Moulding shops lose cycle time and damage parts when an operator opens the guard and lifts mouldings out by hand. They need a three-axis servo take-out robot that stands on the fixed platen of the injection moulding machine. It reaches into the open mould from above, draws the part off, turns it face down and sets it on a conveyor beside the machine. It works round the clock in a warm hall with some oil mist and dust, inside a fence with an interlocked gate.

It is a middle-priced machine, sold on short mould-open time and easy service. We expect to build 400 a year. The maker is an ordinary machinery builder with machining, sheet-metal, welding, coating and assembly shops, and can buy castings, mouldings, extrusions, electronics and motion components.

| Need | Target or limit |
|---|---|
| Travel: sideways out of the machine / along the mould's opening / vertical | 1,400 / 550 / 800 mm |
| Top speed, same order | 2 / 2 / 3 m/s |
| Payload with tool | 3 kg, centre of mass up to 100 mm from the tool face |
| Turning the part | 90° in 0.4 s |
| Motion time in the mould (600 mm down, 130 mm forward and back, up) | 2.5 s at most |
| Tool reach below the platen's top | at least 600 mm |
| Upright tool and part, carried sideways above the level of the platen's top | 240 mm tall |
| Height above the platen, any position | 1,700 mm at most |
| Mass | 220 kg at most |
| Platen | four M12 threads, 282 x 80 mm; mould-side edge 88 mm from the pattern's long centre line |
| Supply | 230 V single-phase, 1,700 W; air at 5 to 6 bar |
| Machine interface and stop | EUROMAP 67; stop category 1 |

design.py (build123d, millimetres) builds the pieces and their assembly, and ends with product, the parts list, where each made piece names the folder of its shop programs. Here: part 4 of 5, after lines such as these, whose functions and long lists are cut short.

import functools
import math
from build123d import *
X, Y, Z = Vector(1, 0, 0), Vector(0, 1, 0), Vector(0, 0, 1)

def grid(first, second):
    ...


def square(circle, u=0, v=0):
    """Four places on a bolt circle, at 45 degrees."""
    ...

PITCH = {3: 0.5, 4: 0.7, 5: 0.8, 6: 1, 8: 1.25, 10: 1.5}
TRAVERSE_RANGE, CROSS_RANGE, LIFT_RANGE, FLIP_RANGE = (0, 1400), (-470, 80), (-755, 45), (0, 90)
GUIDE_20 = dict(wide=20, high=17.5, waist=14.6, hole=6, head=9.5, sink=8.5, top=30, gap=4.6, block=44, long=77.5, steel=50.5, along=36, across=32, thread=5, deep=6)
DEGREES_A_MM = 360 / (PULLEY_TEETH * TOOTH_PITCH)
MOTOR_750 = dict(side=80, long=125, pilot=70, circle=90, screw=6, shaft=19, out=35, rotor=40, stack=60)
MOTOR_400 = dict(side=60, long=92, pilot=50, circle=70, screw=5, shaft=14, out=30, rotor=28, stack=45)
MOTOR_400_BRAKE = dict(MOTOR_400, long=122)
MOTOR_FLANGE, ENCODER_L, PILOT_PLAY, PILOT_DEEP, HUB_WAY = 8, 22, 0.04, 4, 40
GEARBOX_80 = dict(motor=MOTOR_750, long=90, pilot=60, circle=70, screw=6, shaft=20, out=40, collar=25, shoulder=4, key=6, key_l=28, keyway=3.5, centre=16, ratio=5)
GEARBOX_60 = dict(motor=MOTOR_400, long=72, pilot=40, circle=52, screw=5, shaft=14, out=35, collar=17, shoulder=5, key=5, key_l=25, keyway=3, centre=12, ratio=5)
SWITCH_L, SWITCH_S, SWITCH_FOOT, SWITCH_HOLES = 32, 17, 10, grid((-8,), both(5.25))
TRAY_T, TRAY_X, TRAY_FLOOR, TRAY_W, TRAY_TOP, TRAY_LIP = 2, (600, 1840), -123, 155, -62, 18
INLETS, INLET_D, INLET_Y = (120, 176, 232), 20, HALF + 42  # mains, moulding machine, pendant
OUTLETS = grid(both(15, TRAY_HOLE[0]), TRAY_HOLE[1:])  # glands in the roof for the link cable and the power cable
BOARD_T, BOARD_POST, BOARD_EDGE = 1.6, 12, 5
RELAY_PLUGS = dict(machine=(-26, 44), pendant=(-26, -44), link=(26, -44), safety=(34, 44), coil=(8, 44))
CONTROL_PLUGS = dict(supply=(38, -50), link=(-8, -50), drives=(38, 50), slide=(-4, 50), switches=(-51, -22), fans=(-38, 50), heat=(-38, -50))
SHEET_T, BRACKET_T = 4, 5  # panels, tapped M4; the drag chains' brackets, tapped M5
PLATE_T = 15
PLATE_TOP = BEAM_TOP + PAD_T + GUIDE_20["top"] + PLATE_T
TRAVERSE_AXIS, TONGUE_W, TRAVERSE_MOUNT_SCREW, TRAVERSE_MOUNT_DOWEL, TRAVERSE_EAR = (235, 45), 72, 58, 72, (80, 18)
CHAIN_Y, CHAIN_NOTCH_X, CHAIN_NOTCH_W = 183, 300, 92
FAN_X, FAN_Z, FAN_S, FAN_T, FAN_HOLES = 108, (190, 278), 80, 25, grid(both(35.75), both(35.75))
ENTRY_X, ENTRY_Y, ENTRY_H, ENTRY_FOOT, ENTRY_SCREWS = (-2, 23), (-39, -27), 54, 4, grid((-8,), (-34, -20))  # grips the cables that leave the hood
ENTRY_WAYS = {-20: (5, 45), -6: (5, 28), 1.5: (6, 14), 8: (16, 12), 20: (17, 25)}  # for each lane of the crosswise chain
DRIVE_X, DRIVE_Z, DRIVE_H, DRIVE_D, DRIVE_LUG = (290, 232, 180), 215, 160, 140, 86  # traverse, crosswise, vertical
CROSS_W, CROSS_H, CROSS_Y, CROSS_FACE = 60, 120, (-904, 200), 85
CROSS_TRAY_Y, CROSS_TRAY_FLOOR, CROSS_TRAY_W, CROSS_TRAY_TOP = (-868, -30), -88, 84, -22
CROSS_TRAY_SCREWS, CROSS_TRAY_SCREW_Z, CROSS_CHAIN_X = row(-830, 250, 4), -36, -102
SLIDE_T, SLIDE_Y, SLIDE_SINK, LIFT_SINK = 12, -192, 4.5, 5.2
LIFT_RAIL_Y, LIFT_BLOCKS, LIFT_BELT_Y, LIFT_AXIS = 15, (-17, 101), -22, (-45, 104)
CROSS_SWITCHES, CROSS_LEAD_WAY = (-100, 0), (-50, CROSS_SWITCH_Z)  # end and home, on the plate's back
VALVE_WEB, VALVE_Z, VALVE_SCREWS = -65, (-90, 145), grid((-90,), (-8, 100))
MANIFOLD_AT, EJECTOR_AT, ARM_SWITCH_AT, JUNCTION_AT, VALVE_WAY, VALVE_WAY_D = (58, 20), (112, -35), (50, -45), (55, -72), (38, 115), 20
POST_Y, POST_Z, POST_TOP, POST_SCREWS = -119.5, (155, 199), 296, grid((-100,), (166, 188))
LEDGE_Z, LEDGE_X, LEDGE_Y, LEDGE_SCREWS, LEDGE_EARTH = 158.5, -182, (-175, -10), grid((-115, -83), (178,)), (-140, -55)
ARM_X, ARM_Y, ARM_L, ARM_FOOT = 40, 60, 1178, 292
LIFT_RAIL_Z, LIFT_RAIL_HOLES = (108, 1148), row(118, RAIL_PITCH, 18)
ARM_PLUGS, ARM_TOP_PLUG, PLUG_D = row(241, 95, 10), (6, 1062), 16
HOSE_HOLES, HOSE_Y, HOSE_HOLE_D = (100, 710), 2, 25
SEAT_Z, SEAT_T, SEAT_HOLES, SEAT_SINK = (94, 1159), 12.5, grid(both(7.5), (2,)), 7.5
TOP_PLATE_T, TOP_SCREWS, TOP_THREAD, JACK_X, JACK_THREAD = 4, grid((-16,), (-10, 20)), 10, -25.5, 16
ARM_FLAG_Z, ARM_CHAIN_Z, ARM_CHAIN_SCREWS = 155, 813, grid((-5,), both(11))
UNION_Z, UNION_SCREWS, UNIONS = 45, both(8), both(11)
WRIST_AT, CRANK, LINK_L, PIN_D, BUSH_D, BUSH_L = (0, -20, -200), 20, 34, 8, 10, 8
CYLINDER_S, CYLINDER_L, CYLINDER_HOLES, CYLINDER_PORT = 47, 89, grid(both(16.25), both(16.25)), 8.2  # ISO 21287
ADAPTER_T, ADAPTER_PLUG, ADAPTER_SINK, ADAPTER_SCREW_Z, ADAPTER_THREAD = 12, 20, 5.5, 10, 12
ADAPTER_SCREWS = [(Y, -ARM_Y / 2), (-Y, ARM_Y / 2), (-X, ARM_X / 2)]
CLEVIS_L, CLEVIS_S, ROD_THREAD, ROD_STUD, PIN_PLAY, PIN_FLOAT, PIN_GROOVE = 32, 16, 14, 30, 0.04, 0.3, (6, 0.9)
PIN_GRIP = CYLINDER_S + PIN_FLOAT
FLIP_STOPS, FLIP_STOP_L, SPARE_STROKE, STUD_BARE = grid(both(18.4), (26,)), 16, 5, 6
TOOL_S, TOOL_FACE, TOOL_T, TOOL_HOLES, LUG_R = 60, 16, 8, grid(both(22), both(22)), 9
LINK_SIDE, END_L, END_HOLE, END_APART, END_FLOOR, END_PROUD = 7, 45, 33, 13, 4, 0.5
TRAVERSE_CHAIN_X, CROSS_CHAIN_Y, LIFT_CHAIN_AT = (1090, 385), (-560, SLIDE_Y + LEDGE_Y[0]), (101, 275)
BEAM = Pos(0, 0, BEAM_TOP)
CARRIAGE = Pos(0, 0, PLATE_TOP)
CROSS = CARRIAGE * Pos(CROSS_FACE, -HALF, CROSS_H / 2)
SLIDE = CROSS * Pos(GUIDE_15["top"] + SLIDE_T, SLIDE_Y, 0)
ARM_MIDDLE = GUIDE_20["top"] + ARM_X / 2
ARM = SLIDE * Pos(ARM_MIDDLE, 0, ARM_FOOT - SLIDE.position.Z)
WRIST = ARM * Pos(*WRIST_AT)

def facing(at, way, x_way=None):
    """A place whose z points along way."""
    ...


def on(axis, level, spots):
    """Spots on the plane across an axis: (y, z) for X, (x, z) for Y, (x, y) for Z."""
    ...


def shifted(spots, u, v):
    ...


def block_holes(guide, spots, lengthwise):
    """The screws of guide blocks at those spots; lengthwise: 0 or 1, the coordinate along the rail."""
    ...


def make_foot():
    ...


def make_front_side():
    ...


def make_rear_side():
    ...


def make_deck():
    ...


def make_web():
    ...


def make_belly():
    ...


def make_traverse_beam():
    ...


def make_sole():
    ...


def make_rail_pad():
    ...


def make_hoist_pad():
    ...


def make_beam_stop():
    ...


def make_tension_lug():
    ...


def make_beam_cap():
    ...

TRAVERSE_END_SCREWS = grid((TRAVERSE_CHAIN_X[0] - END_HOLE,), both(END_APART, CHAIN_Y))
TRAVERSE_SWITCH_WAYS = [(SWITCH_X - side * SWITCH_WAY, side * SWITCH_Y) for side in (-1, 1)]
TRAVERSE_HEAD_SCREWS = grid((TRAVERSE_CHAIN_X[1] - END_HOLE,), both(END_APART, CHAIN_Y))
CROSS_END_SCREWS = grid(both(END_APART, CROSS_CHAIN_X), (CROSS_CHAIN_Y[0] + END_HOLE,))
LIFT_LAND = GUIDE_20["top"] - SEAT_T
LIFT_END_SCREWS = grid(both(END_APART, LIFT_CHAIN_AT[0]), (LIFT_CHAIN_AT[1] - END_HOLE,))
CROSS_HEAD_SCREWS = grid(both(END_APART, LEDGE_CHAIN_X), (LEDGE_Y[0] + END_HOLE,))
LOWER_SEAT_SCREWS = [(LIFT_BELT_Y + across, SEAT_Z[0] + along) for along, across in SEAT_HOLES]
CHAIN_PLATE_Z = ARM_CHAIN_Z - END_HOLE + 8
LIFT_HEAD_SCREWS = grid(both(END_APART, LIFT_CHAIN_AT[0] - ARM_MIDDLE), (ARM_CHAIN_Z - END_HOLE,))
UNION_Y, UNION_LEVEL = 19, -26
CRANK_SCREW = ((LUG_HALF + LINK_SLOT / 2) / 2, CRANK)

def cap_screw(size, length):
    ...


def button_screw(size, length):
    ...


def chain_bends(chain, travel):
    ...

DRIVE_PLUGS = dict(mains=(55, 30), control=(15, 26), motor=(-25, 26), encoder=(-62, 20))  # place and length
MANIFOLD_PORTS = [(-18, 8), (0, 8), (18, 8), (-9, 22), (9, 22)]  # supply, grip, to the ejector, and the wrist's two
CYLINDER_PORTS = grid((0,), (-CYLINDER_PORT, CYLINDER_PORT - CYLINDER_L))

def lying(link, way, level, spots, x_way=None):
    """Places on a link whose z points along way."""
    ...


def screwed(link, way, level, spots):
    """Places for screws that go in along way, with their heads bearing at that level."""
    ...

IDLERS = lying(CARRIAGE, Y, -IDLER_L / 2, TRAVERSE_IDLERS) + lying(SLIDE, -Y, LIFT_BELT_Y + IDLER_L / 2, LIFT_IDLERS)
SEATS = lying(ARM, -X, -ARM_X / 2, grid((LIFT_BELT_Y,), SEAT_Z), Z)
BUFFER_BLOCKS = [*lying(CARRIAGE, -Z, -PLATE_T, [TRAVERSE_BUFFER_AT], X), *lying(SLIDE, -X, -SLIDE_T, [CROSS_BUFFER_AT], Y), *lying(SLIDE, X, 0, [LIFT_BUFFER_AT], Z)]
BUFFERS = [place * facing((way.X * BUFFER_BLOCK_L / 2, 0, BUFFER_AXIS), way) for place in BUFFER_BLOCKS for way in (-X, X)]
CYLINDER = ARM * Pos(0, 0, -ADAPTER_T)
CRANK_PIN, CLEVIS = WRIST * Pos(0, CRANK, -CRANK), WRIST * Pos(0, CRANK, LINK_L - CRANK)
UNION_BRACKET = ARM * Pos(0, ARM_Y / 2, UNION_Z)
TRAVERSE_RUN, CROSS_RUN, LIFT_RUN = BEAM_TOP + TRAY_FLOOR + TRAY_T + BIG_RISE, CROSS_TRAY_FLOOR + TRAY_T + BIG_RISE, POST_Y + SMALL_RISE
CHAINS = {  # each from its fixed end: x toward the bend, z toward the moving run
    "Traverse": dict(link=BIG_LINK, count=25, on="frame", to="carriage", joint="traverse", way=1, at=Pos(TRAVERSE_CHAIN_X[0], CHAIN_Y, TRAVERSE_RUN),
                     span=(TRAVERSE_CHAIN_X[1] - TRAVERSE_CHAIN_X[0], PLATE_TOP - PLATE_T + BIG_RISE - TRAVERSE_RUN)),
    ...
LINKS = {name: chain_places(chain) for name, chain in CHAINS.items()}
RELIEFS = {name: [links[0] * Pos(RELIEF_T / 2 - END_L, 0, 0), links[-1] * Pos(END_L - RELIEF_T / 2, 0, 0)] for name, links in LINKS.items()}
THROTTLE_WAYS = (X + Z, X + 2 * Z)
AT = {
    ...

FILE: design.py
    "Lift rail screw": screwed(ARM, X, GUIDE_20["sink"] - GUIDE_20["high"] - ARM_X / 2, grid((LIFT_RAIL_Y,), LIFT_RAIL_HOLES)),
    "Arm plug": lying(ARM, -Y, -ARM_Y / 2, grid((0,), ARM_PLUGS)) + lying(ARM, X, ARM_X / 2, [ARM_TOP_PLUG]),
    "Valve grommet": lying(SLIDE, Y, VALVE_WEB, [VALVE_WAY]),
    "Arm grommet": lying(ARM, X, ARM_X / 2, grid((HOSE_Y,), HOSE_HOLES)),
    "Lower seat": SEATS[:1],
    "Seat screw": screwed(ARM, X, SEAT_SINK - SEAT_T - ARM_X / 2, LOWER_SEAT_SCREWS),
    "Upper seat": SEATS[1:],
    "Top plate": [ARM * Pos(0, 0, ARM_L)],
    "Top screw": screwed(ARM, -Z, ARM_L + TOP_PLATE_T, TOP_SCREWS),
    "Lift tension screw": screwed(ARM, -Z, ARM_L + TOP_PLATE_T, [(JACK_X, LIFT_BELT_Y)]),
    "Lift belt": [ARM * facing((-ARM_X / 2 - SEAT_T, LIFT_BELT_Y, 0), -Y, Z)],
    "Lift belt loop": [SLIDE * facing((LIFT_LAND, LIFT_BELT_Y, LIFT_AXIS[1]), -Y, Z)],
    "Chain plate": [ARM * Pos(0, ARM_Y / 2, 0)],
    "Union bracket": [UNION_BRACKET],
    "Chain plate screw": screwed(ARM, -Y, ARM_Y / 2 + BRACKET_T, shifted(ARM_CHAIN_SCREWS, 0, CHAIN_PLATE_Z)),
    "Union screw": screwed(UNION_BRACKET, -Y, TRAY_T, grid(UNION_SCREWS, (0,))),
    "Tool union": lying(UNION_BRACKET, Z, UNION_LEVEL + TRAY_T, grid(UNIONS, (UNION_Y,))),
    "Union nut": lying(UNION_BRACKET, -Z, UNION_LEVEL, grid(UNIONS, (UNION_Y,))),
    "Wrist adapter": [ARM],
    "Adapter screw": [screw for way, level in ADAPTER_SCREWS for screw in screwed(ARM, way, level, [(0, ADAPTER_SCREW_Z)])],
    "Flip cylinder": [CYLINDER],
    "Flip rod": [CYLINDER],
    "Rod stud": lying(CLEVIS, -Z, CLEVIS_L + STUD_BARE + ROD_THREAD - ROD_STUD, [(0, 0)]),  # tight on the floor of the piston rod's thread
    "Rod nut": lying(CLEVIS, Z, CLEVIS_L, [(0, 0)]),
    "Reed switch": [CYLINDER * Pos(CYLINDER_S / 2, 0, z) for z in (-21, -61)],
    "Throttle": [CYLINDER * facing((x, CYLINDER_S / 2, z), Y, way) for (x, z), way in zip(CYLINDER_PORTS, THROTTLE_WAYS)],
    "Cylinder screw": screwed(ARM, -Z, -ADAPTER_SINK, CYLINDER_HOLES),
    "Wrist fork": [WRIST],
    "Flip stop": screwed(WRIST, -Y, TOOL_T - TOOL_FACE + FLIP_STOP_L, FLIP_STOPS),
    "Jam screw": screwed(WRIST, -Y, TOOL_T - TOOL_FACE + 1.5 * FLIP_STOP_L, FLIP_STOPS),
    "Tool plate": [WRIST],
    "Flip link": [CRANK_PIN],
    "Clevis": [CLEVIS],
    "Clevis pin": lying(CLEVIS, X, -CLEVIS_S / 2, [(0, 0)]),
    "Crank pin": lying(CRANK_PIN, X, -13, [(0, 0)]),
    "Crank screw": screwed(WRIST, Z, -CRANK - LUG_R, [CRANK_SCREW]),
    "Bush": [place for x in (-12.6, 12.6 - BUSH_L) for place in lying(WRIST, X, x, [(0, 0)])] + lying(CRANK_PIN, X, -BUSH_L / 2, [(0, 0), (0, LINK_L)]),
    "Wrist pin": lying(WRIST, -X, CYLINDER_S / 2, [(0, 0)]),
    "Wrist clip": lying(WRIST, -X, CYLINDER_S / 2 - PIN_GRIP, [(0, 0)]) + lying(CLEVIS, X, CLEVIS_S / 2 + PIN_FLOAT, [(0, 0)]),
    # drag chains
    "Traverse chain foot": LINKS["Traverse"][:1],
    "Traverse chain link": LINKS["Traverse"][:-1],
    "Traverse chain head": LINKS["Traverse"][-1:],
    "Traverse cable clamp": RELIEFS["Traverse"],
    "Cross chain foot": LINKS["Cross"][:1],
    "Cross chain link": LINKS["Cross"][:-1],
    "Cross chain head": LINKS["Cross"][-1:],
    "Cross cable clamp": RELIEFS["Cross"],
    "Lift chain foot": LINKS["Lift"][:1],
    "Lift chain link": LINKS["Lift"][:-1],
    "Lift chain head": LINKS["Lift"][-1:],
    "Lift cable clamp": RELIEFS["Lift"],
    "Tray end screw": screwed(BEAM, -Z, TRAY_FLOOR + TRAY_T + END_FLOOR, TRAVERSE_END_SCREWS) + screwed(CROSS, -Z, CROSS_TRAY_FLOOR + TRAY_T + END_FLOOR, CROSS_END_SCREWS),
    "Tray end nut": lying(BEAM, -Z, TRAY_FLOOR, TRAVERSE_END_SCREWS) + lying(CROSS, -Z, CROSS_TRAY_FLOOR, CROSS_END_SCREWS),

    "Chain end screw": [*screwed(CARRIAGE, -Z, END_FLOOR - PLATE_T, TRAVERSE_HEAD_SCREWS), *screwed(SLIDE, -Z, LEDGE_Z + END_FLOOR, CROSS_HEAD_SCREWS),
                        *screwed(SLIDE, -Y, POST_Y + END_FLOOR, LIFT_END_SCREWS), *screwed(ARM, Y, ARM_Y / 2 - END_FLOOR, LIFT_HEAD_SCREWS)],
}

# ---------------------------------------------------------------- bought units

WHITE = "#e9e9e6 paint"
TRAVERSE_GUIDE = "profile rail and carriage 20, standard, 1890 long, 17.8 kN"
CROSS_GUIDE = "profile rail and carriage 15, standard, 810 long, 11.4 kN"
LIFT_GUIDE = "profile rail and carriage 20, standard, 1040 long, 17.8 kN"
TRAVERSE_BELT = "timing belt round-tooth 5 mm, 25 wide, aramid cords, open, 2040 long"
LIFT_BELT = "timing belt round-tooth 5 mm, 25 wide, aramid cords, open, 1280 long"
TRAVERSE_SERVO = "AC servo motor 230 V 750 W, 2.39 N m, 3000 rpm rated, 6000 at most, flange 80, 17-bit encoder"
CROSS_SERVO = "AC servo motor 230 V 400 W, 1.27 N m, 3000 rpm rated, 6000 at most, flange 60, 17-bit encoder"
LIFT_SERVO = "AC servo motor 230 V 400 W, 1.27 N m, 3000 rpm rated, 6000 at most, flange 60, 17-bit encoder, spring brake 24 V 1.5 N m"
LARGE_GEARBOX = "planetary gearbox 80, 5:1, 50 N m, 2 kN radial, sealed"
SMALL_GEARBOX = "planetary gearbox 60, 5:1, 25 N m, 1 kN radial, sealed"
STOP_BUFFER = "polyurethane stop 25 x 20, 90 Shore A, bonded on a steel bush for M5"
FAN = "axial fan 80 x 80 x 25, 24 V, 64 m3/h"
FAN_FILTER = "filter for an 80 mm fan, screwed base and snap-on cover with a changeable mat"
VALVES = "valve manifold, three solenoid valves 5/2, one with two coils, 24 V DC 1 W, supply for 8 mm hose, outlets for 6 mm"
FLIP_CYLINDER = "compact air cylinder 32 x 45, inside thread M8, with two reed switches 24 V"
TRAVERSE_CHAIN = "drag chain 25 x 57, R75, 25 links with end brackets and cable clamps"
CROSS_CHAIN = "drag chain 25 x 57, R75, 16 links with end brackets and cable clamps"
LIFT_CHAIN = "drag chain 18 x 38, R55, 18 links with end brackets and cable clamps"


def unit(name, material, finish, grams, **more):
    return {"bought": name, "material": material, "finish": finish, "grams": grams, **more}


def thread(male, d, pitch, start, end):
    return {"male": male, "d": d, "pitch": pitch, "from": list(start), "to": list(end)}


def tapped(size, way, level, spots, depth):
    return [thread(False, size, PITCH[size], at, at + way * depth) for at in on(way, level, spots)]


def block_threads(guide):
    return tapped(guide["thread"], -Z, guide["top"], block_holes(guide, [(0, 0)], 0), guide["deep"])


def gearbox_threads(gearbox):
    motor = gearbox["motor"]
    return tapped(gearbox["screw"], -Z, 0, square(gearbox["circle"]), 12) + tapped(motor["screw"], Z, -gearbox["long"], square(motor["circle"]), 14)


# ---------------------------------------------------------------- bodies and joints


def each(*kinds):
    """Names of copies: "Idler" gives all of them, "Idler 3-4" and "Idler 3" only those."""
    names = []
    for kind in kinds:
        name, numbers = (kind, f"1-{len(AT[kind])}") if kind in AT else kind.rsplit(" ", 1)
        first, _, last = numbers.partition("-")
        names += [f"{name}-{k}" for k in range(int(first), int(last or first) + 1)]
    return names


def place_of(copy):
    name, number = copy.rsplit("-", 1)
    return AT[name][int(number) - 1]


def point(place, *at):
    return [round(v, 3) for v in (place * Pos(*at)).position]


def toward(place, way=Z):
    return [round(v, 4) + 0 for v in (place * Pos(*way)).position - place.position]


def servo(axis):
    return [f"{axis} {part}" for part in ("motor", "stator", "encoder")]


def turning(axis, size, number):
    """The bodies of a drive: its pulley with the gearbox's output, and its rotor with the sun."""
    return {f"{axis.lower()} pulley": each(f"{axis} pulley", f"{axis} shaft screw", *[f"{size} {part} {number}" for part in ("output shaft", "key", "end washer")]),
            f"{axis.lower()} rotor": each(f"{axis} rotor", f"{size} sun shaft {number}", f"{size} hub screw {number}")}


def link_name(name, number):
    return f"{name.lower()} chain {number}"


DRIVES = [("Traverse", "Large", 1, "carriage", GEARBOX_80), ("Cross", "Small", 1, "carriage", GEARBOX_60), ("Lift", "Small", 2, "slide", GEARBOX_60)]
WHEELS = [("Idler-1", "carriage"), ("Idler-2", "carriage"), ("Idler-3", "slide"), ("Idler-4", "slide"), ("Return idler-1", "carriage")]
BODIES = {
    "frame": each("Foot"),
    "carriage": each(
        "Traverse block", "Carriage plate", "Traverse block screw", "Traverse mount", "Traverse mount screw", "Traverse belt loop", "Idler axle 1-2", "Idler spacer 1-2", "Idler spacer 5",
        "Axle washer 1-2", "Axle screw 1-2", "Idler sleeve 1-2", "Return sleeve", "Inner ring 1-4", "Inner ring 9-10", *servo("Traverse"), *servo("Cross"), "Large gearbox", "Large gearbox screw", "Large motor screw", "Small gearbox 1",
        "Small gearbox screw 1-4", "Small motor screw 1-4", "Mount dowel 1-2", "Chain shelf", "Shelf screw", "Drive bridge", "Bridge screw", "Drive panel", "Drive panel screw",
        "Large servo drive", "Small servo drive", "Braking resistor", "Servo drive screw", "Earth stud 4-7", "Earth terminal 4-7", "Earth nut 4-7", "Cable entry", "Entry screw",
        "Power supply", "Power supply screw", "Control board", "Baffle", "Baffle screw", "Buffer block 1", "Buffer block screw 1-2", "Buffer 1-2", "Buffer bush 1-2", "Buffer screw 1-2",
        "Board standoff 5-8", "Board screw 5-8", "Hood", "Hood front", "Hood back", "Hood block", "Hood block screw", "Hood screw", "Fan frame", "Fan rotor", "Fan guard", "Fan screw", "Fan nut", "Filter base", "Filter cover",
        "Cross beam", "Root screw", "Root dowel", "Cross rail", "Cross rail screw", "Rail stop", "Rail stop screw", "Stop lug 1-2", "Stop lug screw 1-8", "Return block", "Return screw", "Return pin", "Cross belt", "Cross cap",
        "Cross cap screw", "Cross tray", "Cross tray screw", "Proximity switch 1-2", "Switch screw 1-4", "Traverse chain head", "Cross chain foot", "Tray end screw 3-4", "Tray end nut 3-4",
        "Cross chain link 1", "Chain end screw 1-2", "Traverse cable clamp 2", "Cross cable clamp 1", "Cross flag", "Cross flag screw", "Jack bar", "Cross tension screw"),
    "slide": each(
        "Cross block", "Slide plate", "Cross block screw", "Belt jaw", "Belt pad", "Jaw screw", "Pad screw", "Lift block", "Lift block screw", "Mount dowel 3-4", "Junction block", "Junction screw",
        "Buffer block 2-3", "Buffer block screw 3-6", "Buffer 3-6", "Buffer bush 3-6", "Buffer screw 3-6",
        "Lift mount", "Lift mount screw", "Lift belt loop", "Idler axle 3-4", "Idler spacer 3-4", "Axle washer 3-4", "Axle screw 3-4", "Idler sleeve 3-4", "Inner ring 5-8", *servo("Lift"), "Lift brake", "Small gearbox 2",
        "Small gearbox screw 5-8", "Small motor screw 5-8", "Valve plate", "Chain post", "Chain ledge", "Bracket screw", "Valve manifold", "Valve coils", "Manifold screw", "Ejector",
        "Ejector screw", "Proximity switch 3-5", "Switch screw 5-10", "Slide cover", "Cover screw", "Pressure switch", "Cross chain head", "Lift chain foot", "Lift chain link 1", "Chain end screw 3-6",
        "Cross cable clamp 2", "Lift cable clamp 1", "Valve grommet", "Earth stud 8", "Earth terminal 8", "Earth nut 8"),
    "arm": each(
        "Arm", "Lift rail", "Lift rail screw", "Stop lug 3-4", "Stop lug screw 9-16", "Arm plug", "Arm grommet", "Lower seat", "Seat screw", "Upper seat", "Top plate", "Top screw",
        "Lift tension screw", "Lift belt", "Clamp plate 3-4", "Clamp screw 9-16", "Flag 3", "Flag screw 9-10", "Chain plate", "Chain plate screw", "Union bracket", "Union screw", "Tool union", "Union nut",
        "Wrist adapter", "Adapter screw", "Flip cylinder", "Reed switch", "Throttle", "Cylinder screw", "Wrist fork", "Wrist pin", "Wrist clip 1", "Lift chain head", "Chain end screw 7-8",
        "Lift cable clamp 2", "Flip stop", "Jam screw"),
    "tool": each("Tool plate", "Bush 1-2", "Crank pin", "Crank screw"),
    "flip rod": each("Flip rod", "Rod stud", "Rod nut", "Clevis", "Clevis pin", "Wrist clip 2"),
    "flip link": each("Flip link", "Bush 3-4"),
    **{body: names for axis, size, number, _, _ in DRIVES for body, names in turning(axis, size, number).items()},
    **{f"idler {k + 1}": [wheel, *each(f"Outer ring {2 * k + 1}-{2 * k + 2}")] for k, (wheel, _) in enumerate(WHEELS)},
    **{link_name(name, k): each(f"{name} chain link {k}") for name, chain in CHAINS.items() for k in range(2, chain["count"] + 1)},
}


def spindle(name, body, copy):
    return {"name": name, "type": "hinge", "on": body, "moves": name, "at": point(place_of(copy), 0, 0, 0), "axis": toward(place_of(copy))}


def chain_hinges(name, chain):
    sag, bend = chain["link"]["swing"]
    return [{"name": link_name(name, k), "type": "hinge", "on": link_name(name, k - 1) if k > 2 else chain["on"], "moves": link_name(name, k), "at": point(place, 0, 0, 0), "axis": toward(place, -Y),
             "range": [round((sag if k > 2 else -0.3) - drawn, 1), round(bend - drawn, 1)], "limp": True} for k, (place, drawn) in enumerate(zip(LINKS[name][1:], chain_bends(chain, 0)[1:]), 2)]


JOINTS = [
    {"name": "traverse", "type": "slide", "on": "frame", "moves": "carriage", "at": point(CARRIAGE, TRAVERSE_AXIS[0], 0, -PLATE_T), "axis": [1, 0, 0], "range": list(TRAVERSE_RANGE)},
    {"name": "crosswise", "type": "slide", "on": "carriage", "moves": "slide", "at": point(SLIDE, -SLIDE_T, 0, 0), "axis": [0, 1, 0], "range": list(CROSS_RANGE)},
    {"name": "vertical", "type": "slide", "on": "slide", "moves": "arm", "at": point(SLIDE, ARM_MIDDLE, 0, 0), "axis": [0, 0, 1], "range": list(LIFT_RANGE)},
    {"name": "flip", "type": "hinge", "on": "arm", "moves": "tool", "at": point(WRIST, 0, 0, 0), "axis": [1, 0, 0], "range": list(FLIP_RANGE)},
    {"name": "flip rod", "type": "slide", "on": "arm", "moves": "flip rod", "at": point(CYLINDER, 0, 0, -CYLINDER_L), "axis": [0, 0, 1], "range": [0, 2 * CRANK]},
    {"name": "flip link", "type": "hinge", "on": "flip rod", "moves": "flip link", "at": point(CLEVIS, 0, 0, 0), "axis": [1, 0, 0]},
    *[spindle(f"{axis.lower()} {part}", body, f"{axis} {part}-1") for axis, _, _, body, _ in DRIVES for part in ("pulley", "rotor")],
    *[spindle(f"idler {k + 1}", body, wheel) for k, (wheel, body) in enumerate(WHEELS)],
    *[hinge for name, chain in CHAINS.items() for hinge in chain_hinges(name, chain)],
]
STOPS = [{"joint": "flip", "at": FLIP_RANGE[0], "between": ["Tool plate-1", "Flip stop-1"]}]
LOOPS = [
    {"between": ["flip link", "tool"], "at": point(CRANK_PIN, 0, 0, 0), "axis": [1, 0, 0]},
    *[{"between": [link_name(name, chain["count"]), chain["to"]], "at": point(LINKS[name][-1], 0, 0, 0), "axis": toward(LINKS[name][-1], Y)} for name, chain in CHAINS.items()],
]
COUPLES = [
    {"follows": "traverse pulley", "drive": "traverse", "ratio": DEGREES_A_MM, "between": ["Traverse pulley-1", "Traverse belt-1"], "belt": "Traverse belt loop-1"},
    {"follows": "cross pulley", "drive": "crosswise", "ratio": -DEGREES_A_MM, "between": ["Cross pulley-1", "Belt jaw-1"], "belt": "Cross belt-1"},
    {"follows": "lift pulley", "drive": "vertical", "ratio": DEGREES_A_MM, "between": ["Lift pulley-1", "Lift belt-1"], "belt": "Lift belt loop-1"},
    *[{"follows": f"{axis.lower()} rotor", "drive": f"{axis.lower()} pulley", "ratio": gearbox["ratio"], "between": [f"{size} sun shaft-{number}", f"{size} output shaft-{number}"], "unit": True}
      for axis, size, number, _, gearbox in DRIVES],
    *[{"follows": f"idler {k}", "drive": joint, "between": [f"Idler-{k}", belt], "friction": True}
      for numbers, joint, belt in (((1, 2), "traverse", "Traverse belt-1"), ((3, 4), "vertical", "Lift belt-1")) for k in numbers],
    {"follows": "idler 5", "drive": "cross pulley", "between": ["Return idler-1", "Cross pulley-1"], "belt": "Cross belt-1"},
]


def joined(how, host, *kinds):
    return [[copy, host, how] for copy in each(*kinds)]


JOINS = [
    # MAG fillet welds on pedestal and beam, TIG on the hood's corners
    *joined("weld", "Foot-1", "Front side", "Rear side", "Web", "Belly"),
    *[join for side in ("Front side-1", "Rear side-1") for join in joined("weld", side, "Deck", "Web", "Belly")],
    *joined("weld", "Traverse beam-1", "Sole", "Rail pad", "Tension lug", "Beam stop", "Hoist pad"),
    *joined("weld", "Hood-1", "Hood front", "Hood back"),
    *joined("press", "Supply box-1", "Panel standoff", "Earth stud 1-2", "Earth stud 9", "Lid nut"),
    *joined("press", "Supply lid-1", "Earth stud 3"),
    *joined("press", "Supply panel-1", "Board standoff 1-4"),
    *joined("press", "Drive panel-1", "Board standoff 5-8", "Earth stud 4-6"),
    *[[f"Filter cover-{k}", f"Filter base-{k}", "snap"] for k in (1, 2)],
    *joined("press", "Hood back-1", "Earth stud 7"),
    *joined("press", "Chain ledge-1", "Earth stud 8"),
    *joined("press", "Carriage plate-1", "Root dowel", "Mount dowel 1-2"),
    *joined("press", "Slide plate-1", "Mount dowel 3-4"),
    *[join for k, (wheel, _) in enumerate(WHEELS) for join in joined("press", wheel, f"Outer ring {2 * k + 1}-{2 * k + 2}")],
    *joined("press", "Tool plate-1", "Bush 1-2"),
    *joined("press", "Flip link-1", "Bush 3-4"),
    *[[f"{size} sun shaft-{number}", f"{axis} rotor-1", "clamp"] for axis, size, number, _, _ in DRIVES],
    ["Wrist clip-1", "Wrist pin-1", "snap"],
    ["Wrist clip-2", "Clevis pin-1", "snap"],
    *joined("snap", "Arm-1", "Arm plug", "Arm grommet"),
    *joined("snap", "Slide cover-1", "Pressure switch"),
    *joined("snap", "Switchgear rail-1", "Breaker", "Terminal block", "Contactor", "Safety relay"),
    *joined("snap", "Valve plate-1", "Valve grommet"),
]

# ---------------------------------------------------------------- order of assembly


def put(way, travel, *kinds):
    return [{"put": [kind for kind in kinds if kind[0] == "@"] or each(*kinds), "from": list(way), "travel": travel}]


def fit(*kinds, way=Z, travel=30):
    """Each copy comes along an axis of its own; those that come the same way go in one step."""
    steps = []
    for kind in kinds:
        ways = {}
        for copy in each(kind):
            ways.setdefault(tuple(toward(place_of(copy), way)), []).append(copy)
        steps += [{"put": names, "from": list(source), "travel": travel} for source, names in ways.items()]
    return steps


def threaded(*kinds):
    return [{"put": each(*kinds), "in_place": "threaded"}]


def buffers(number):
    """A buffer block gets its two buffers on the bench, and is screwed to its plate."""
    ends = [step for k in (2 * number - 1, 2 * number) for step in put(toward(BUFFERS[k - 1]), 30, f"Buffer {k}", f"Buffer bush {k}") + fit(f"Buffer screw {k}")]
    return [*group(f"buffers {number}", f"Buffer block {number}", ends), *put(toward(BUFFER_BLOCKS[number - 1]), 30, f"@buffers {number}"), *fit(f"Buffer block screw {2 * number - 1}-{2 * number}", travel=40)]


def earths(numbers):
    return fit(f"Earth stud {numbers}", way=-Z) + fit(f"Earth terminal {numbers}", f"Earth nut {numbers}")


def group(name, first, *steps):
    return [{"group": name, "steps": [{"put": [first] if first[0] == "@" else each(*first.split(", "))}, *[step for some in steps for step in some]]}]


def wheel_group(number):
    wheel = WHEELS[number - 1][0]
    way = Vector(toward(place_of(wheel)))
    first, second = (put(way * side, 20, f"Inner ring {k}", f"Outer ring {k}") for k, side in ((2 * number - 1, -1), (2 * number, 1)))
    return group(f"idler {number}", wheel.replace("-", " "), first, put(way, 30, f"Idler sleeve {number}" if number < 5 else "Return sleeve"), second)


def idler_steps(*numbers):
    return [step for k in numbers for step in [*fit(f"Idler spacer {k}", way=-Z), *wheel_group(k), *put(toward(IDLERS[k - 1], -Z), 40, f"@idler {k}"),
                                               *fit(f"Idler axle {k}", way=-Z, travel=60), *fit(f"Axle washer {k}", f"Axle screw {k}")]]


def drive_steps(axis, size, number, *more):
    four = f"{4 * number - 3}-{4 * number}"
    back = toward(place_of(f"{axis} motor-1"), -Z)
    gearbox = f"{axis.lower()} gearbox"
    return [*group(gearbox, ", ".join(f"{size} {part} {number}" for part in ("gearbox", "output shaft", "sun shaft")), fit(f"{size} key {number}", travel=10)), *put(back, 60, f"@{gearbox}"),
            *fit(f"{size} gearbox screw {four}"), *fit(f"{axis} pulley", travel=45), *fit(f"{size} end washer {number}", f"{axis} shaft screw"),
            *put(back, 50, *servo(axis), f"{axis} rotor", *more), *fit(f"{size} motor screw {four}"), *fit(f"{size} hub screw {number}", travel=60)]


def chain_steps(name):
    return [step for k in range(1, CHAINS[name]["count"] + 1) for step in threaded(f"{name} chain link {k}")]


# Every screw in a tapped hole but the locking screw gets medium threadlocker, and every rail is pushed against its shoulder while it is screwed down.
# The belts are tensioned to 950 N (traverse) and 480 N, and the drives are set to hold their torque to twice the rated one, 900 N and 470 N,
# so that no span goes slack; the gearboxes then bear 1.8 kN, 1 kN (crosswise) and 0.8 kN, belts and rails run open:
# the robot works inside the moulding machine's fence, whose gate lies in the stop circuit.
ORDER = [
    {"put": each("Foot")}, *put(Z, 30, "Front side"), *put(Y, 30, "Web", "Belly"), *put(Z, 30, "Deck"), *put(Y, 30, "Rear side"),
    *group("beam", "Traverse beam", put(-Z, 20, "Sole"), put(Z, 20, "Rail pad", "Tension lug", "Hoist pad"), put(Y, 20, "Beam stop")), *put(Z, 40, "@beam"),
    {"put": each("Beam bolt 1-2"), "path": [[0, 0, -40], [-80, 0, 0]]}, *fit("Beam bolt 3-8", travel=260),
    *put(Z, 30, "Traverse rail"), *fit("Traverse rail screw"), *put(-X, 150, "Traverse block 1-2"), *put(X, 1650, "Traverse block 3-4"),
    *fit("Belt anchor"), *fit("Traverse tension screw", travel=40), *fit("Anchor screw", "Flag 1-2", "Zone flag", "Flag screw 1-8"),
    *group("supply box", "Supply box", fit("Panel standoff", way=-Z), earths("1-2"), earths(9), fit("Mains filter", travel=100),
           [{"put": each(f"Lid nut {numbers}"), "path": [[0, -10, 0], [inward, 0, 0], [0, 40, 0]]} for numbers, inward in (("1-2", 30), ("3-4", -30))],
           fit("Filter screw", "Mains gland", "Cable gland 1", "Panel socket", "Inlet nut 1-3")),
    *put(Y, 40, "@supply box"), *fit("Supply box screw"), *put(Y, 30, "Traverse tray"), *fit("Traverse tray screw", "Cable gland 2-3", "Inlet nut 4-5"),
    *group("supply panel", "Supply panel", fit("Board standoff 1-4", way=-Z), fit("Switchgear rail", "Switchgear screw", "Breaker", "Terminal block", "Contactor", "Safety relay", "Relay board", "Board screw 1-4")),
    *put(Y, 100, "@supply panel"), *fit("Supply panel screw"), *group("supply lid", "Supply lid", earths(3)), *put(Y, 30, "@supply lid"), *fit("Supply lid screw"),
    *put(Y, 30, "Regulator"), *fit("Regulator screw"), *fit("Locking screw", travel=60),
    *put(Z, 50, "Traverse chain foot", "Traverse cable clamp 1"), *fit("Tray end screw 1-2", "Tray end nut 1-2", travel=50),
    *group("traverse drive", "Traverse mount", drive_steps("Traverse", "Large", 1), idler_steps(1, 2)),
    *group("carriage", "Carriage plate", fit("Root dowel", "Mount dowel 1-2"), put(Z, 60, "@traverse drive"), fit("Traverse mount screw", travel=40), buffers(1),
           fit("Proximity switch 1-2", "Switch screw 1-4"), put(-Z, 20, "Chain shelf"), fit("Shelf screw"), put(Z, 50, "Traverse chain head", "Traverse cable clamp 2"), fit("Chain end screw 1-2", travel=50)),
    *threaded("Traverse belt"), *fit("Clamp plate 1", "Clamp screw 1-4"), *put(Z, 60, "@carriage"), *fit("Traverse block screw"), *threaded("Traverse belt loop"), *fit("Clamp plate 2", "Clamp screw 5-8"),
    *group("drive panel", "Drive panel", fit("Board standoff 5-8", way=-Z), earths("4-6")), *put(Z, 30, "@drive panel"), *fit("Drive panel screw", travel=340),
    *fit("Control board", "Board screw 5-8", "Braking resistor", "Large servo drive", "Small servo drive", "Servo drive screw", "Power supply", "Power supply screw", travel=14),
    *group("return idler", "Return pin", wheel_group(5), put(-Z, 40, "@idler 5"), put(-Z, 20, "Idler spacer 5"), fit("Return block")),
    *group("cross beam", "Cross beam", fit("Cross rail", "Cross rail screw"), put(X, 20, "Cross flag"), fit("Cross flag screw"), put(-Y, 620, "Cross block 1-2"), put(Y, 250, "Cross block 3-4"),
           fit("Rail stop", "Rail stop screw", "Stop lug 1-2", "Stop lug screw 1-8"), put(X, 60, "@return idler"), fit("Return screw"), put(-Y, 20, "Jack bar"), fit("Cross tension screw", travel=60),
           put(-X, 30, "Cross tray"), fit("Cross tray screw"),
           put(Z, 50, "Cross chain foot", "Cross cable clamp 1"), fit("Tray end screw 3-4", "Tray end nut 3-4", travel=50)),
    *put(Z, 40, "@cross beam"), *fit("Root screw", travel=130), *put(Z, 140, "Baffle"), *fit("Baffle screw"),
    *group("cross drive", "Drive bridge", drive_steps("Cross", "Small", 1)), *put(Z, 40, "@cross drive"), *fit("Bridge screw", travel=100), *put(X, 30, "Belt jaw"), *threaded("Cross belt"),
    *fit("Belt pad", "Jaw screw"),
    *group("lift drive", "Lift mount", drive_steps("Lift", "Small", 2, "Lift brake"), idler_steps(3, 4)),
    *group("slide", "Slide plate", put(X, 20, "Lift block"), fit("Lift block screw"), fit("Mount dowel 3-4", "Proximity switch 3-4", "Switch screw 5-8"), buffers(2), put(-X, 50, "@lift drive"),
           fit("Lift mount screw"), group("ledge", "Chain ledge", earths(8)), put(-X, 20, "@ledge"), fit("Bracket screw 5-6"),
           put(Z, 50, "Cross chain head", "Cross cable clamp 2"), fit("Chain end screw 3-4", travel=50)),
    *put(X, 30, "@slide"), *fit("Cross block screw", "Pad screw"), *buffers(3),
    *group("valves", "Valve plate", fit("Valve grommet", "Proximity switch 5", "Switch screw 9-10")), *put(X, 30, "@valves"), *put(X, 30, "Chain post"), *fit("Bracket screw 1-4"),
    *put(Y, 50, "Lift chain foot", "Lift cable clamp 1"), *fit("Chain end screw 5-6", travel=50),
    *put(-Y, 40, "Valve manifold", "Valve coils"), *fit("Manifold screw", "Ejector", "Ejector screw", "Junction block", "Junction screw"),
    *group("arm", "Arm", fit("Lift rail", "Lift rail screw", "Stop lug 4", "Stop lug screw 13-16", "Arm plug", "Arm grommet", "Flag 3", "Flag screw 9-10", "Top plate", "Top screw"),
           put(Y, 20, "Chain plate"), fit("Chain plate screw"), put(-Y, 50, "Lift chain head", "Lift cable clamp 2"), fit("Chain end screw 7-8", travel=50)),
    *put(Z, 450, "@arm"), *fit("Stop lug 3", "Stop lug screw 9-12", "Lower seat", "Seat screw", "Upper seat", "Lift tension screw"),
    *threaded("Lift belt", "Lift belt loop"), *fit("Clamp plate 3-4", "Clamp screw 9-16"),
    *group("link", "Flip link", fit("Bush 3-4")), *group("clevis", "Clevis", put(-Z, 30, "@link"), fit("Clevis pin", way=-Z), fit("Wrist clip 2", way=-X, travel=15)),
    *group("tool plate", "Tool plate", put(-X, 20, "Bush 1"), put(X, 20, "Bush 2")),
    *group("wrist", "Flip cylinder, Flip rod, Reed switch", fit("Throttle", "Rod stud"), fit("Rod nut", way=-Z), put(-Z, 30, "@clevis"), put(-Z, 140, "Wrist fork"), put(Z, 20, "Wrist adapter"), fit("Cylinder screw", travel=120),
           put(-Y, 60, "@tool plate"), fit("Wrist pin", way=-Z, travel=60), fit("Wrist clip 1", way=-X, travel=15), fit("Crank pin", "Crank screw", "Flip stop", "Jam screw")),
    *put(-Z, 40, "@wrist"), *fit("Adapter screw"),
    *group("unions", "Union bracket", fit("Tool union", "Union nut")), *put(Y, 30, "@unions"), *fit("Union screw"),
    *chain_steps("Traverse"), *chain_steps("Cross"), *chain_steps("Lift"),
    *put(-X, 40, "Beam cap 1"), *put(X, 40, "Beam cap 2"), *fit("Beam cap screw", travel=14), *put(-Y, 60, "Cross cap"), *fit("Cross cap screw"),
    *group("slide cover", "Slide cover", fit("Pressure switch")), *put(-Y, 140, "@slide cover"), *fit("Cover screw"),
    *fit("Hood block", "Hood block screw", "Cable entry", "Entry screw", travel=60),
    *group("hood", "Hood", put(-Y, 20, "Hood front"), put(Y, 20, "Hood back"), earths(7), put(-Y, 20, "Filter base"), fit("Fan screw", travel=50), put(Y, 40, "Fan frame", "Fan rotor"), fit("Fan guard", "Fan nut", "Filter cover")),
    *put(Z, 400, "@hood"), *fit("Hood screw"),
]

# ---------------------------------------------------------------- cables and hoses
#   230 V 16 A: mains gland > breaker C16 > mains filter > terminal block. From there one pair feeds the 24 V supply and the drives' logic, and
#     one runs over the contactor and back to the block for the drives' power stages. Both pairs and the earth go up the traverse chain in the
#     power cable, 5 x 2.5 mm2. Earth: the mains lead and the power cable each have a stud in the supply box, and the power cable one on the
#     drive panel; wires go on to lid, hood and slide, and a core to each motor. Pedestal, beam and tray take it over the supply box's three
#     screws, whose seats are bare.
#   24 V 4.5 A: power supply > control board (fuse 4 A) > two valves 0.1 A, two fans 0.3 A, switches 0.2 A; and down the link cable to the relay
#     board (0.1 A), the pendant (0.4 A) and the safety relay, which feeds contactor coil 0.2 A, brake 0.3 A and flip valve 0.05 A.
#   5 V and 3.3 V: made on the control board. The encoders take 5 V from their drives.
#   Air, 5 to 6 bar: regulator > 8 mm hose through the traverse and crosswise chains > valve manifold.
# Motors, 4 x 1 mm2 screened, and encoders, three pairs screened
#   traverse, 5.5 A and 17 A at the peak: large drive. Crosswise and vertical, 2.8 A and 9 A at the peak: the small drives; the vertical
#   motor's cables go through the crosswise chain. Its brake has two cores in the motor's cable, and relay K1 of the control board frees it.
#   The braking resistor hangs on the drives' common DC link; its thermal switch lies in the contactor's coil circuit.
#   The control board talks to the drives over RS-485, and enables them.
# Inputs of the control board: the traverse's limit and zone switches, and over the slide's junction block and cable both crosswise switches,
#   the arm-up switch, both pressure switches and the wrist's two reed switches. Outputs: flip, grip and vacuum valves, brake, relays.
# Stop, category 1: the pendant's stop button, the moulding machine's and its guard switches, among them the fence's gate, lie in series in both
#   channels of the safety relay. When either opens, RUNNING falls at once and the drives brake on their quick-stop ramp, in 0.4 s at most.
#   After 0.5 s STO_1 and STO_2 fall: both safe-torque-off inputs of every drive, with the first the contactor, with the second the brake and
#   the flip valve, which stays as it is. Grip and vacuum keep the part. It restarts only on the pendant's reset button, and only through the
#   contactor's mirror contact. If the mains fail, the drives' dynamic brakes and the spring brake stop the axes.
# Moulding machine, EUROMAP 67: a cable through the middle gland ends in the standard's 50-pole plug, which like the pendant goes in the box and is not drawn.
#   Two more contacts of the pendant's stop button go to the machine's stop circuit. The relays for "mould area free" and "enable closing"
#   take their current from the arm-up switch or the zone switch alone, so no program can close them with the arm in the mould.
BLACK, GREY, ORANGE, GREEN = "black rubber", "grey plastic", "#d9641e plastic", "#5a9a32 plastic"
RED_HOSE, BLUE_HOSE = "#d8321e plastic", "#2438a8 plastic"
BODY_OF = {copy: body for body, names in BODIES.items() for copy in names}


def on_copy(copy, at, way):
    """A point of that copy, and the way that the cable runs there, in the copy's own coordinates."""
    return [[BODY_OF.get(copy, "frame"), point(place_of(copy), *at), toward(place_of(copy), Vector(way).normalized())]]


def via(body, *rows):
    return [[body, list(at), [round(v, 4) for v in way.normalized()]] for *at, way in rows]


def in_chain(name, lane):
    """Along the middle of every link, so far to the side."""
    links = [step for copy in each(f"{name} chain link") for step in on_copy(copy, (CHAINS[name]["link"]["pitch"] / 2, lane, 0), X)]
    return on_copy(f"{name} chain foot-1", (-END_L, lane, 0), X) + links + on_copy(f"{name} chain head-1", (END_L, lane, 0), X)


def cable(d, finish, *stretches):
    return {"d": d, "finish": finish, "through": [step for stretch in stretches for step in stretch]}


def plug(board, name, way):
    return on_copy(f"{board} board-1", (*(RELAY_PLUGS if board == "Relay" else CONTROL_PLUGS)[name], BOARD_T + 9), way)


def drive_plug(number, name, way):
    return on_copy("Large servo drive-1" if number == 1 else f"Small servo drive-{number - 1}", (0, DRIVE_PLUGS[name][0], DRIVE_D + 14), way)


def motor_plug(axis, motor, way):
    return on_copy(f"{axis} motor-1", (motor["side"] / 2 + 6, 0, ENCODER_L + 30 - motor["long"]), way)


def encoder_plug(axis, motor, side):
    return on_copy(f"{axis} encoder-1", (motor["side"] / 2 + 2, 8 * side, 12 - motor["long"]), -Y * side)


def switch_tail(number):
    return on_copy(f"Proximity switch-{number}", (-SWITCH_L / 2, 0, SWITCH_FOOT / 2), -X)


def valve_port(number, way=Y):
    x, z = MANIFOLD_PORTS[number]
    return on_copy("Valve manifold-1", (x, 31, z), way)


def up_the_tray(lane, outlet):
    """Through a gland in the supply box's roof to the traverse chain."""
    x, y = OUTLETS[outlet]
    return via("frame", (x, y, 264, Z), (x, y, 302, Z), (x + 50, 146 + lane, 342, X), (980, CHAIN_Y + lane, TRAVERSE_RUN, X)) + in_chain("Traverse", lane)


def down_the_tray(lane):
    """Through the cable entry and the notch in the hood to the crosswise chain."""
    x, z = ENTRY_WAYS[lane]
    return via("carriage", (x, ENTRY_Y[1] + 5, PLATE_TOP + z, -Y), (x, -70, PLATE_TOP + z, -Y), (CROSS_FACE + CROSS_CHAIN_X + lane, -260, 452, -Y)) + in_chain("Cross", lane)


def traverse_switch_lead(number):
    (x, y), z = TRAVERSE_SWITCH_WAYS[number - 1], 600 + 6 * number
    return cable(4, BLACK, switch_tail(number), via("carriage", (x, y, 454, Z), (x, y, 466, Z), (x - 4, y + 16, 560, Z), (90, 50 + 10 * number, z, Y - X), (34, 130, z, Y), (28, 200, z + 25, Y + Z)), plug("Control", "switches", -Z))


def fan_lead(number):
    """With one spare turn, so that the hood lifts clear before the lead is unplugged."""
    z = 715 + 12 * number
    turn = via("carriage", (40, 110, z, Y), (75, 145, z, X), (110, 110, z, -Y), (75, 75, z + 6, -X), (40, 110, z + 6, Y))
    return cable(4, GREY, on_copy(f"Fan frame-{number}", (0.2 - FAN_S / 2, 0, 10), -X), via("carriage", (45, 5, PLATE_TOP + FAN_Z[number - 1], Y)), turn,
                 via("carriage", (40, 210, 745, Y)), plug("Control", "fans", -Z))


def junction(x, way=-Z):
    return on_copy("Junction block-1", (x, 0, 22), way)


def to_the_junction(x, apart):
    """Through the valve plate's grommet and down in front of the valves."""
    return via("slide", (163 + apart, -318, 612, Z), (163 + apart, -335, 635, -Y), (163 + 2 * apart, -372, 600, -Z), (SLIDE.position.X + JUNCTION_AT[0] + x, -372, 475, -Z)) + junction(x)


def cross_switch_lead(number):
    side = -1 if number == 3 else 1
    y, z = SLIDE.position.Y + CROSS_LEAD_WAY[0] + 2.2 * side, SLIDE.position.Z + CROSS_LEAD_WAY[1]
    return cable(4, BLACK, switch_tail(number), via("slide", (108, y + 13 * side, z, -Y * side), (121, y, z, X), (130, y, z, X), (152 + 2.5 * side, y - 2, z + 30, Z)), to_the_junction(-20 + 3 * side, -2.2 + 2.2 * side))


def down_the_arm(lane, y, z):
    """Through the lift chain, into the arm and out at its foot; y and z: the place in both grommets."""
    face, upper, lower = ARM.position.X + ARM_X / 2, ARM_FOOT + HOSE_HOLES[1] + z, ARM_FOOT + HOSE_HOLES[0] - z
    y += ARM.position.Y + HOSE_Y
    inside = face - 22 - z
    return in_chain("Lift", lane) + via("arm", (face + 3, y, upper, -X), (face - 5, y, upper, -X), (inside, y, upper - 24, -Z), (inside, y, lower + 24, -Z), (face - 5, y, lower, X), (face + 3, y, lower, X))


def to_the_post(lane):
    return via("slide", (SLIDE.position.X + LIFT_CHAIN_AT[0] + lane, SLIDE.position.Y + LIFT_RUN, 700, Z))


def earth(number, way):
    return on_copy(f"Earth terminal-{number}", (19, 0, 2.3), way)


def throttle(number):
    return on_copy(f"Throttle-{number}", (21, 0, 13), -X)


CABLES = [
    # supply box
    cable(10, BLACK, on_copy("Mains gland-1", (0, 0, 24), -Z), via("frame", (315, INLET_Y, INLETS[0], X), (350, INLET_Y, 106, X)), on_copy("Breaker-1", (0, 41, 29), -Y)),
    cable(3, GREEN, on_copy("Mains gland-1", (0, 0, -10), -Z), via("frame", (350, 105, 90, X), (630, 96, 86, X), (660, 82, 88, X), (671, 79.5, 102, Z + X / 3)), earth(1, -X)),
    cable(3, GREEN, earth(2, X), via("frame", (765, 102, 250, Y), (768, 128, 215, -Z), (765, 150, 175, -Z + Y / 2)), earth(3, -X)),
    cable(7, BLACK, on_copy("Breaker-1", (0, -41, 29), -Y), via("frame", (420, 125, 258, X), (670, 100, 250, X), (705, 92, 210, -Z)), on_copy("Mains filter-1", (-23, -22, 15), Y)),
    cable(7, BLACK, on_copy("Mains filter-1", (23, 22, 15), Y), via("frame", (715, 110, 92, -X), (455, 114, 98, -X)), on_copy("Terminal block-1", (-6, 28, 22), -Y)),
    cable(5, BLACK, on_copy("Terminal block-1", (4, 28, 30), Y), via("frame", (422, 121, 136, -Z), (440, 124, 118, X)), on_copy("Contactor-1", (3, 39, 35), -Y)),
    cable(5, BLACK, on_copy("Contactor-1", (3, -39, 20), -Y), via("frame", (440, 108, 238, -X), (422, 106, 220, -Z)), on_copy("Terminal block-1", (4, -28, 15), Y)),
    cable(3, GREEN, on_copy("Cable gland-3", (0, 0, -10), -Z), via("frame", (735, 100, 246, -X - Y / 2), (705, 82, 240, -X)), earth(9, -X)),
    cable(4, GREY, plug("Relay", "coil", Z), via("frame", (560, 140, 126, -X), (490, 130, 118, -X)), on_copy("Contactor-1", (15, 39, 42), -Y)),
    cable(6, GREY, plug("Relay", "safety", Z), via("frame", (580, 145, 118, -X), (515, 132, 104, -X)), on_copy("Safety relay-1", (0, 45, 35), -Y)),
    cable(8, GREY, on_copy("Cable gland-1", (0, 0, -10), -Z), via("frame", (345, 140, 122, X - Z), (400, 152, 108, X), (520, 146, 130, X)), plug("Relay", "machine", -Z)),
    cable(7, GREY, on_copy("Panel socket-1", (0, 0, -16), -Z), via("frame", (375, 150, 240, X), (515, 146, 226, X)), plug("Relay", "pendant", -Z)),
    # traverse chain: power, link, air
    cable(11, BLACK, on_copy("Terminal block-1", (-5, -28, 28), -Y), via("frame", (460, 135, 248, X), (660, 146, 225, X - Z / 3), (708, 135, 218, X)), up_the_tray(-18, 1),
          via("carriage", (302, 160, 476, Z - X), (293, 122, 525, Z - Y), (305, 70, 620, Z), (295, 78, 705, Z + Y / 2)), drive_plug(1, "mains", -Z)),
    cable(10, GREY, plug("Relay", "link", Z), via("frame", (640, 142, 212, X), (684, 128, 208, X)), up_the_tray(0, 0),
          via("carriage", (302, 183, 476, Z - X), (290, 180, 530, Z), (250, 176, 570, -X), (160, 215, 574, -X), (100, 216, 612, Z - X)), plug("Control", "link", -Z)),
    cable(8, RED_HOSE, on_copy("Regulator-1", (36, 30, 0), X), via("frame", (255, 110, 255, Z), (310, 120, 296, X), (640, 190, 300, X), (980, CHAIN_Y + 18, TRAVERSE_RUN, X)), in_chain("Traverse", 18),
          via("carriage", (310, 201, 472, Z - X), (308, 170, 520, Z - Y), (295, 80, 560, -Y), (240, 40, 575, -X), (110, 30, 592, -X), (45, 30, 592, -X), (5, 20, 545, -Z)), down_the_tray(-20),
          via("slide", (-37, -375, 696, Y), (15, -322, 698, X), (125, -326, 698, X), (174, -347, 668, -Z), (176, -345, 625, -Z)), valve_port(0, -Y)),
    # control box
    *[cable(6, BLACK, drive_plug(k, "mains", Z), via("carriage", ((DRIVE_X[k - 1] + DRIVE_X[k]) / 2, 96, 730, -X)), drive_plug(k + 1, "mains", -Z)) for k in (1, 2)],
    *[cable(5, GREY, drive_plug(k, "control", Z), via("carriage", ((DRIVE_X[k - 1] + DRIVE_X[k]) / 2, 96, 690, -X)), drive_plug(k + 1, "control", -Z)) for k in (1, 2)],
    cable(5, GREY, drive_plug(3, "control", Z), via("carriage", (158, 100, 700, -X), (135, 130, 720, Y), (120, 220, 745, Y)), plug("Control", "drives", -Z)),
    cable(6, BLACK, drive_plug(1, "mains", Z), via("carriage", (320, 96, 715, X - Z), (352, 130, 630, Y - Z), (352, 195, 575, Y)), on_copy("Power supply-1", (6, -50, 55), Y)),
    cable(3, GREEN, drive_plug(1, "mains", Z), via("carriage", (275, 88, 690, -Z), (200, 85, 575, -Z - X), (175, 150, 566, Y), (175, 255, 562, Y)), earth(4, -X)),
    cable(3, GREEN, earth(6, X), via("carriage", (130, 287, 660, -Z), (160, 287, 610, X), (195, 288, 590, X - Z)), earth(7, -X)),
    cable(5, GREY, on_copy("Power supply-1", (6, -50, 35), -Y), via("carriage", (320, 252, 572, -X), (170, 252, 574, -X), (135, 228, 612, Z - X)), plug("Control", "supply", -Z)),
    cable(5, BLACK, on_copy("Braking resistor-1", (47, 0, 12), X), via("carriage", (146, 240, 574, -Y), (146, 130, 610, Z - Y), (160, 100, 638, X + Z)), drive_plug(3, "motor", -Z)),
    *[fan_lead(number) for number in (1, 2)],
    cable(3, GREY, on_copy("Braking resistor-1", (-47, 0, 12), -X), via("carriage", (18, 256, 590, Z), (30, 238, 630, Z)), plug("Control", "heat", -Z)),
    *[traverse_switch_lead(number) for number in (1, 2)],
    cable(8, ORANGE, drive_plug(1, "motor", Z), via("carriage", (280, 80, 610, -Z), (245, 120, 556, Y)), motor_plug("Traverse", MOTOR_750, -Z)),
    cable(6, GREEN, drive_plug(1, "encoder", Z), via("carriage", (292, 98, 590, -Z), (290, 130, 560, Y), (285, 205, 550, Y)), encoder_plug("Traverse", MOTOR_750, -1)),
    cable(8, ORANGE, drive_plug(2, "motor", Z), via("carriage", (205, 84, 640, -X), (140, 110, 612, Y - X), (116, 160, 608, Y + Z)), motor_plug("Cross", MOTOR_400, -Z)),
    cable(6, GREEN, drive_plug(2, "encoder", Z), via("carriage", (205, 76, 622, -X), (130, 80, 670, Z - X), (104, 130, 684, Y)), encoder_plug("Cross", MOTOR_400, 1)),
    # crosswise chain: the slide's earth, vertical motor with its brake, encoder, the slide's signals
    cable(3, GREEN, earth(5, X), via("carriage", (13, 250, 495, -Y), (10, 170, 474, -Y)), down_the_tray(1.5), earth(8, -X)),
    cable(8, ORANGE, drive_plug(3, "motor", Z), via("carriage", (140, 70, 620, -X), (50, 62, 600, -X), (14, 55, 566, -Z), (16, 35, 510, -Z - Y)), down_the_tray(20),
          via("slide", (30, -368, 697, X), (54, -398, 692, -Y), (44, -412, 650, -Z), (44, -440, 626, -Y)), motor_plug("Lift", MOTOR_400_BRAKE, -Z)),
    cable(6, BLUE_HOSE, drive_plug(3, "encoder", Z), via("carriage", (140, 85, 600, -X), (45, 84, 594, -X), (14, 78, 562, -Z), (16, 50, 495, -Z - Y)), down_the_tray(8),
          via("slide", (28, -355, 697, X), (66, -398, 697, -Y), (52, -470, 684, -Y - Z / 3), (48, -504, 655, -Z)), encoder_plug("Lift", MOTOR_400_BRAKE, 1)),
    cable(8, GREY, plug("Control", "slide", Z), via("carriage", (30, 215, 720, -Z - X), (5, 150, 600, -Z - Y), (5, 40, 495, -Y)), down_the_tray(-6),
          via("slide", (-23, -375, 696, Y), (25, -324, 690, X), (125, -326, 690, X), (150, -352, 655, -Z), (142, -356, 540, -Z), (143, -354, 500, -Z)), on_copy("Junction block-1", (-20, 12, 14), X - Y)),
    # slide
    *[cross_switch_lead(number) for number in (3, 4)],
    cable(4, BLACK, switch_tail(5), via("slide", (175, -324, 540, Z)), to_the_junction(-10, 4.4)),
    cable(5, BLACK, on_copy("Valve coils-1", (0, -55, 14), -Y), on_copy("Junction block-1", (3, 12, 14), -Y)),
    cable(4, GREY, on_copy("Pressure switch-1", (0, 6, -24), -Z), via("slide", (220, -372, 560, -Z), (190, -372, 475, -Z)), junction(10)),
    cable(4, GREY, on_copy("Pressure switch-2", (0, 6, -24), -Z), via("slide", (226, -322, 587, -Y), (236, -342, 590, -Y), (226, -380, 555, -Z), (180, -372, 475, -Z)), junction(0)),
    cable(4, BLUE_HOSE, on_copy("Valve manifold-1", (26, 12, 22), X),  # with a loop, so that the cover comes off with its switches
          via("slide", (236, -374, 553, X - Y), (251, -384, 580, Z), (251, -364, 622, Z), (232, -353, 642, -X), (212, -353, 606, -Z)), on_copy("Pressure switch-1", (0, -6, -24), Z)),
    cable(4, BLUE_HOSE, on_copy("Ejector-1", (0, 15, 16), Z), via("slide", (240, -368, 530, Z), (230, -348, 572, Y), (226, -330, 574, Y)), on_copy("Pressure switch-2", (0, -6, -24), Z)),
    cable(6, BLUE_HOSE, valve_port(2), via("slide", (214, -343, 596, X), (230, -343, 560, -Z)), on_copy("Ejector-1", (0, 33, 8), -Y)),
    # lift chain: both sides of the flip cylinder, grip, vacuum, the reed switches
    cable(6, RED_HOSE, valve_port(4), to_the_post(15), down_the_arm(15, 5, 2), via("arm", (236, -246, 330, -Z), (212, -232, 255, -Z * 2 - X)), throttle(2)),
    cable(6, RED_HOSE, valve_port(3), to_the_post(-15), down_the_arm(-15, 3, -4.5), via("arm", (226, -248, 345, -Z)), throttle(1)),
    cable(6, BLUE_HOSE, valve_port(1), to_the_post(-7.5), down_the_arm(-7.5, -0.5, 5), via("arm", (220, -242, 395, Y), (196, -218, 385, -X - Z)), on_copy("Tool union-2", (0, 0, 14), -Z)),
    cable(6, BLUE_HOSE, on_copy("Ejector-1", (-15, 0, 8), -X), via("slide", (214, -368, 500, Z - Y), (230, -386, 560, Z)), to_the_post(7.5), down_the_arm(7.5, -3.5, -4),
          via("arm", (222, -244, 408, Y), (190, -216, 404, -X), (164, -218, 365, -Z)), on_copy("Tool union-1", (0, 0, 14), -Z)),
    cable(4, BLACK, junction(20, Z), via("slide", (200, -372, 470, Z), (222, -376, 540, Z)), to_the_post(0), down_the_arm(0, -6, 2), via("arm", (214, -270, 365, -Z), (206, -267, 290, -Z)),
          on_copy("Reed switch-1", (-0.2, 0, 6), -2 * Z - X)),

    cable(2, BLACK, on_copy("Reed switch-1", (-1, 0, -12), -Z), on_copy("Reed switch-2", (-1, 0, 12), -Z)),
]

# ---------------------------------------------------------------- one take-out cycle

CYCLE = [  # what moves where, and in how many seconds
    ({"vertical": -600}, 0.7),  # into the open mould
    ({"crosswise": -130}, 0.3),  # forward to the part
    ({"crosswise": -40}, 0.3),  # draw it off
    ({"vertical": 0}, 0.7),
    ({"traverse": 1220, "crosswise": -290, "flip": 90}, 1.5),  # out over the conveyor
    ({"vertical": -430}, 0.6),
    ({"vertical": 0}, 0.6),
    ({"traverse": 0, "crosswise": 0, "flip": 0}, 1.5),
]


def show():
    steps, now = [], dict(traverse=0, crosswise=0, vertical=0, flip=0)
    for goal, seconds in CYCLE:
        rolling = {name: chain for name, chain in CHAINS.items() if chain["joint"] in goal}
        count = max(math.ceil(abs(goal[chain["joint"]] - now[chain["joint"]]) / chain["link"]["pitch"]) for chain in rolling.values())
        clock = [math.acos(1 - 2 * k / count) / math.pi * seconds for k in range(count + 1)]
        for k in range(1, count + 1):
            move = {joint: now[joint] + (value - now[joint]) * k / count for joint, value in goal.items()}
            for name, chain in rolling.items():
                bends = zip(chain_bends(chain, chain["way"] * move[chain["joint"]])[2:-1], chain_bends(chain, 0)[2:])
                move |= {link_name(name, number): bend - drawn for number, (bend, drawn) in enumerate(bends, 3)}
            steps.append({"move": {joint: round(value, 4) for joint, value in move.items()}, "seconds": round(clock[k] - clock[k - 1], 3), "steady": True})
        now |= goal
    return steps


def copies(piece, places):
    return [place * piece for place in places]


if __name__ == "__main__":
    assembly = Compound(children=[
        *copies(make_foot(), AT["Foot"]),  # Foot
        *copies(make_front_side(), AT["Front side"]),  # Front side
        *copies(make_rear_side(), AT["Rear side"]),  # Rear side
        *copies(make_deck(), AT["Deck"]),  # Deck
        *copies(make_web(), AT["Web"]),  # Web
        *copies(make_belly(), AT["Belly"]),  # Belly
        *copies(make_traverse_beam(), AT["Traverse beam"]),  # Traverse beam
        *copies(make_sole(), AT["Sole"]),  # Sole
        *copies(make_rail_pad(), AT["Rail pad"]),  # Rail pad
        *copies(make_tension_lug(), AT["Tension lug"]),  # Tension lug
        *copies(make_beam_stop(), AT["Beam stop"]),  # Beam stop
        *copies(make_hoist_pad(), AT["Hoist pad"]),  # Hoist pad
        *copies(cap_screw(10, 20), AT["Beam bolt"]),  # Beam bolt
        *copies(make_beam_cap(), AT["Beam cap"]),  # Beam cap
        *copies(button_screw(4, 8), AT["Beam cap screw"]),  # Beam cap screw
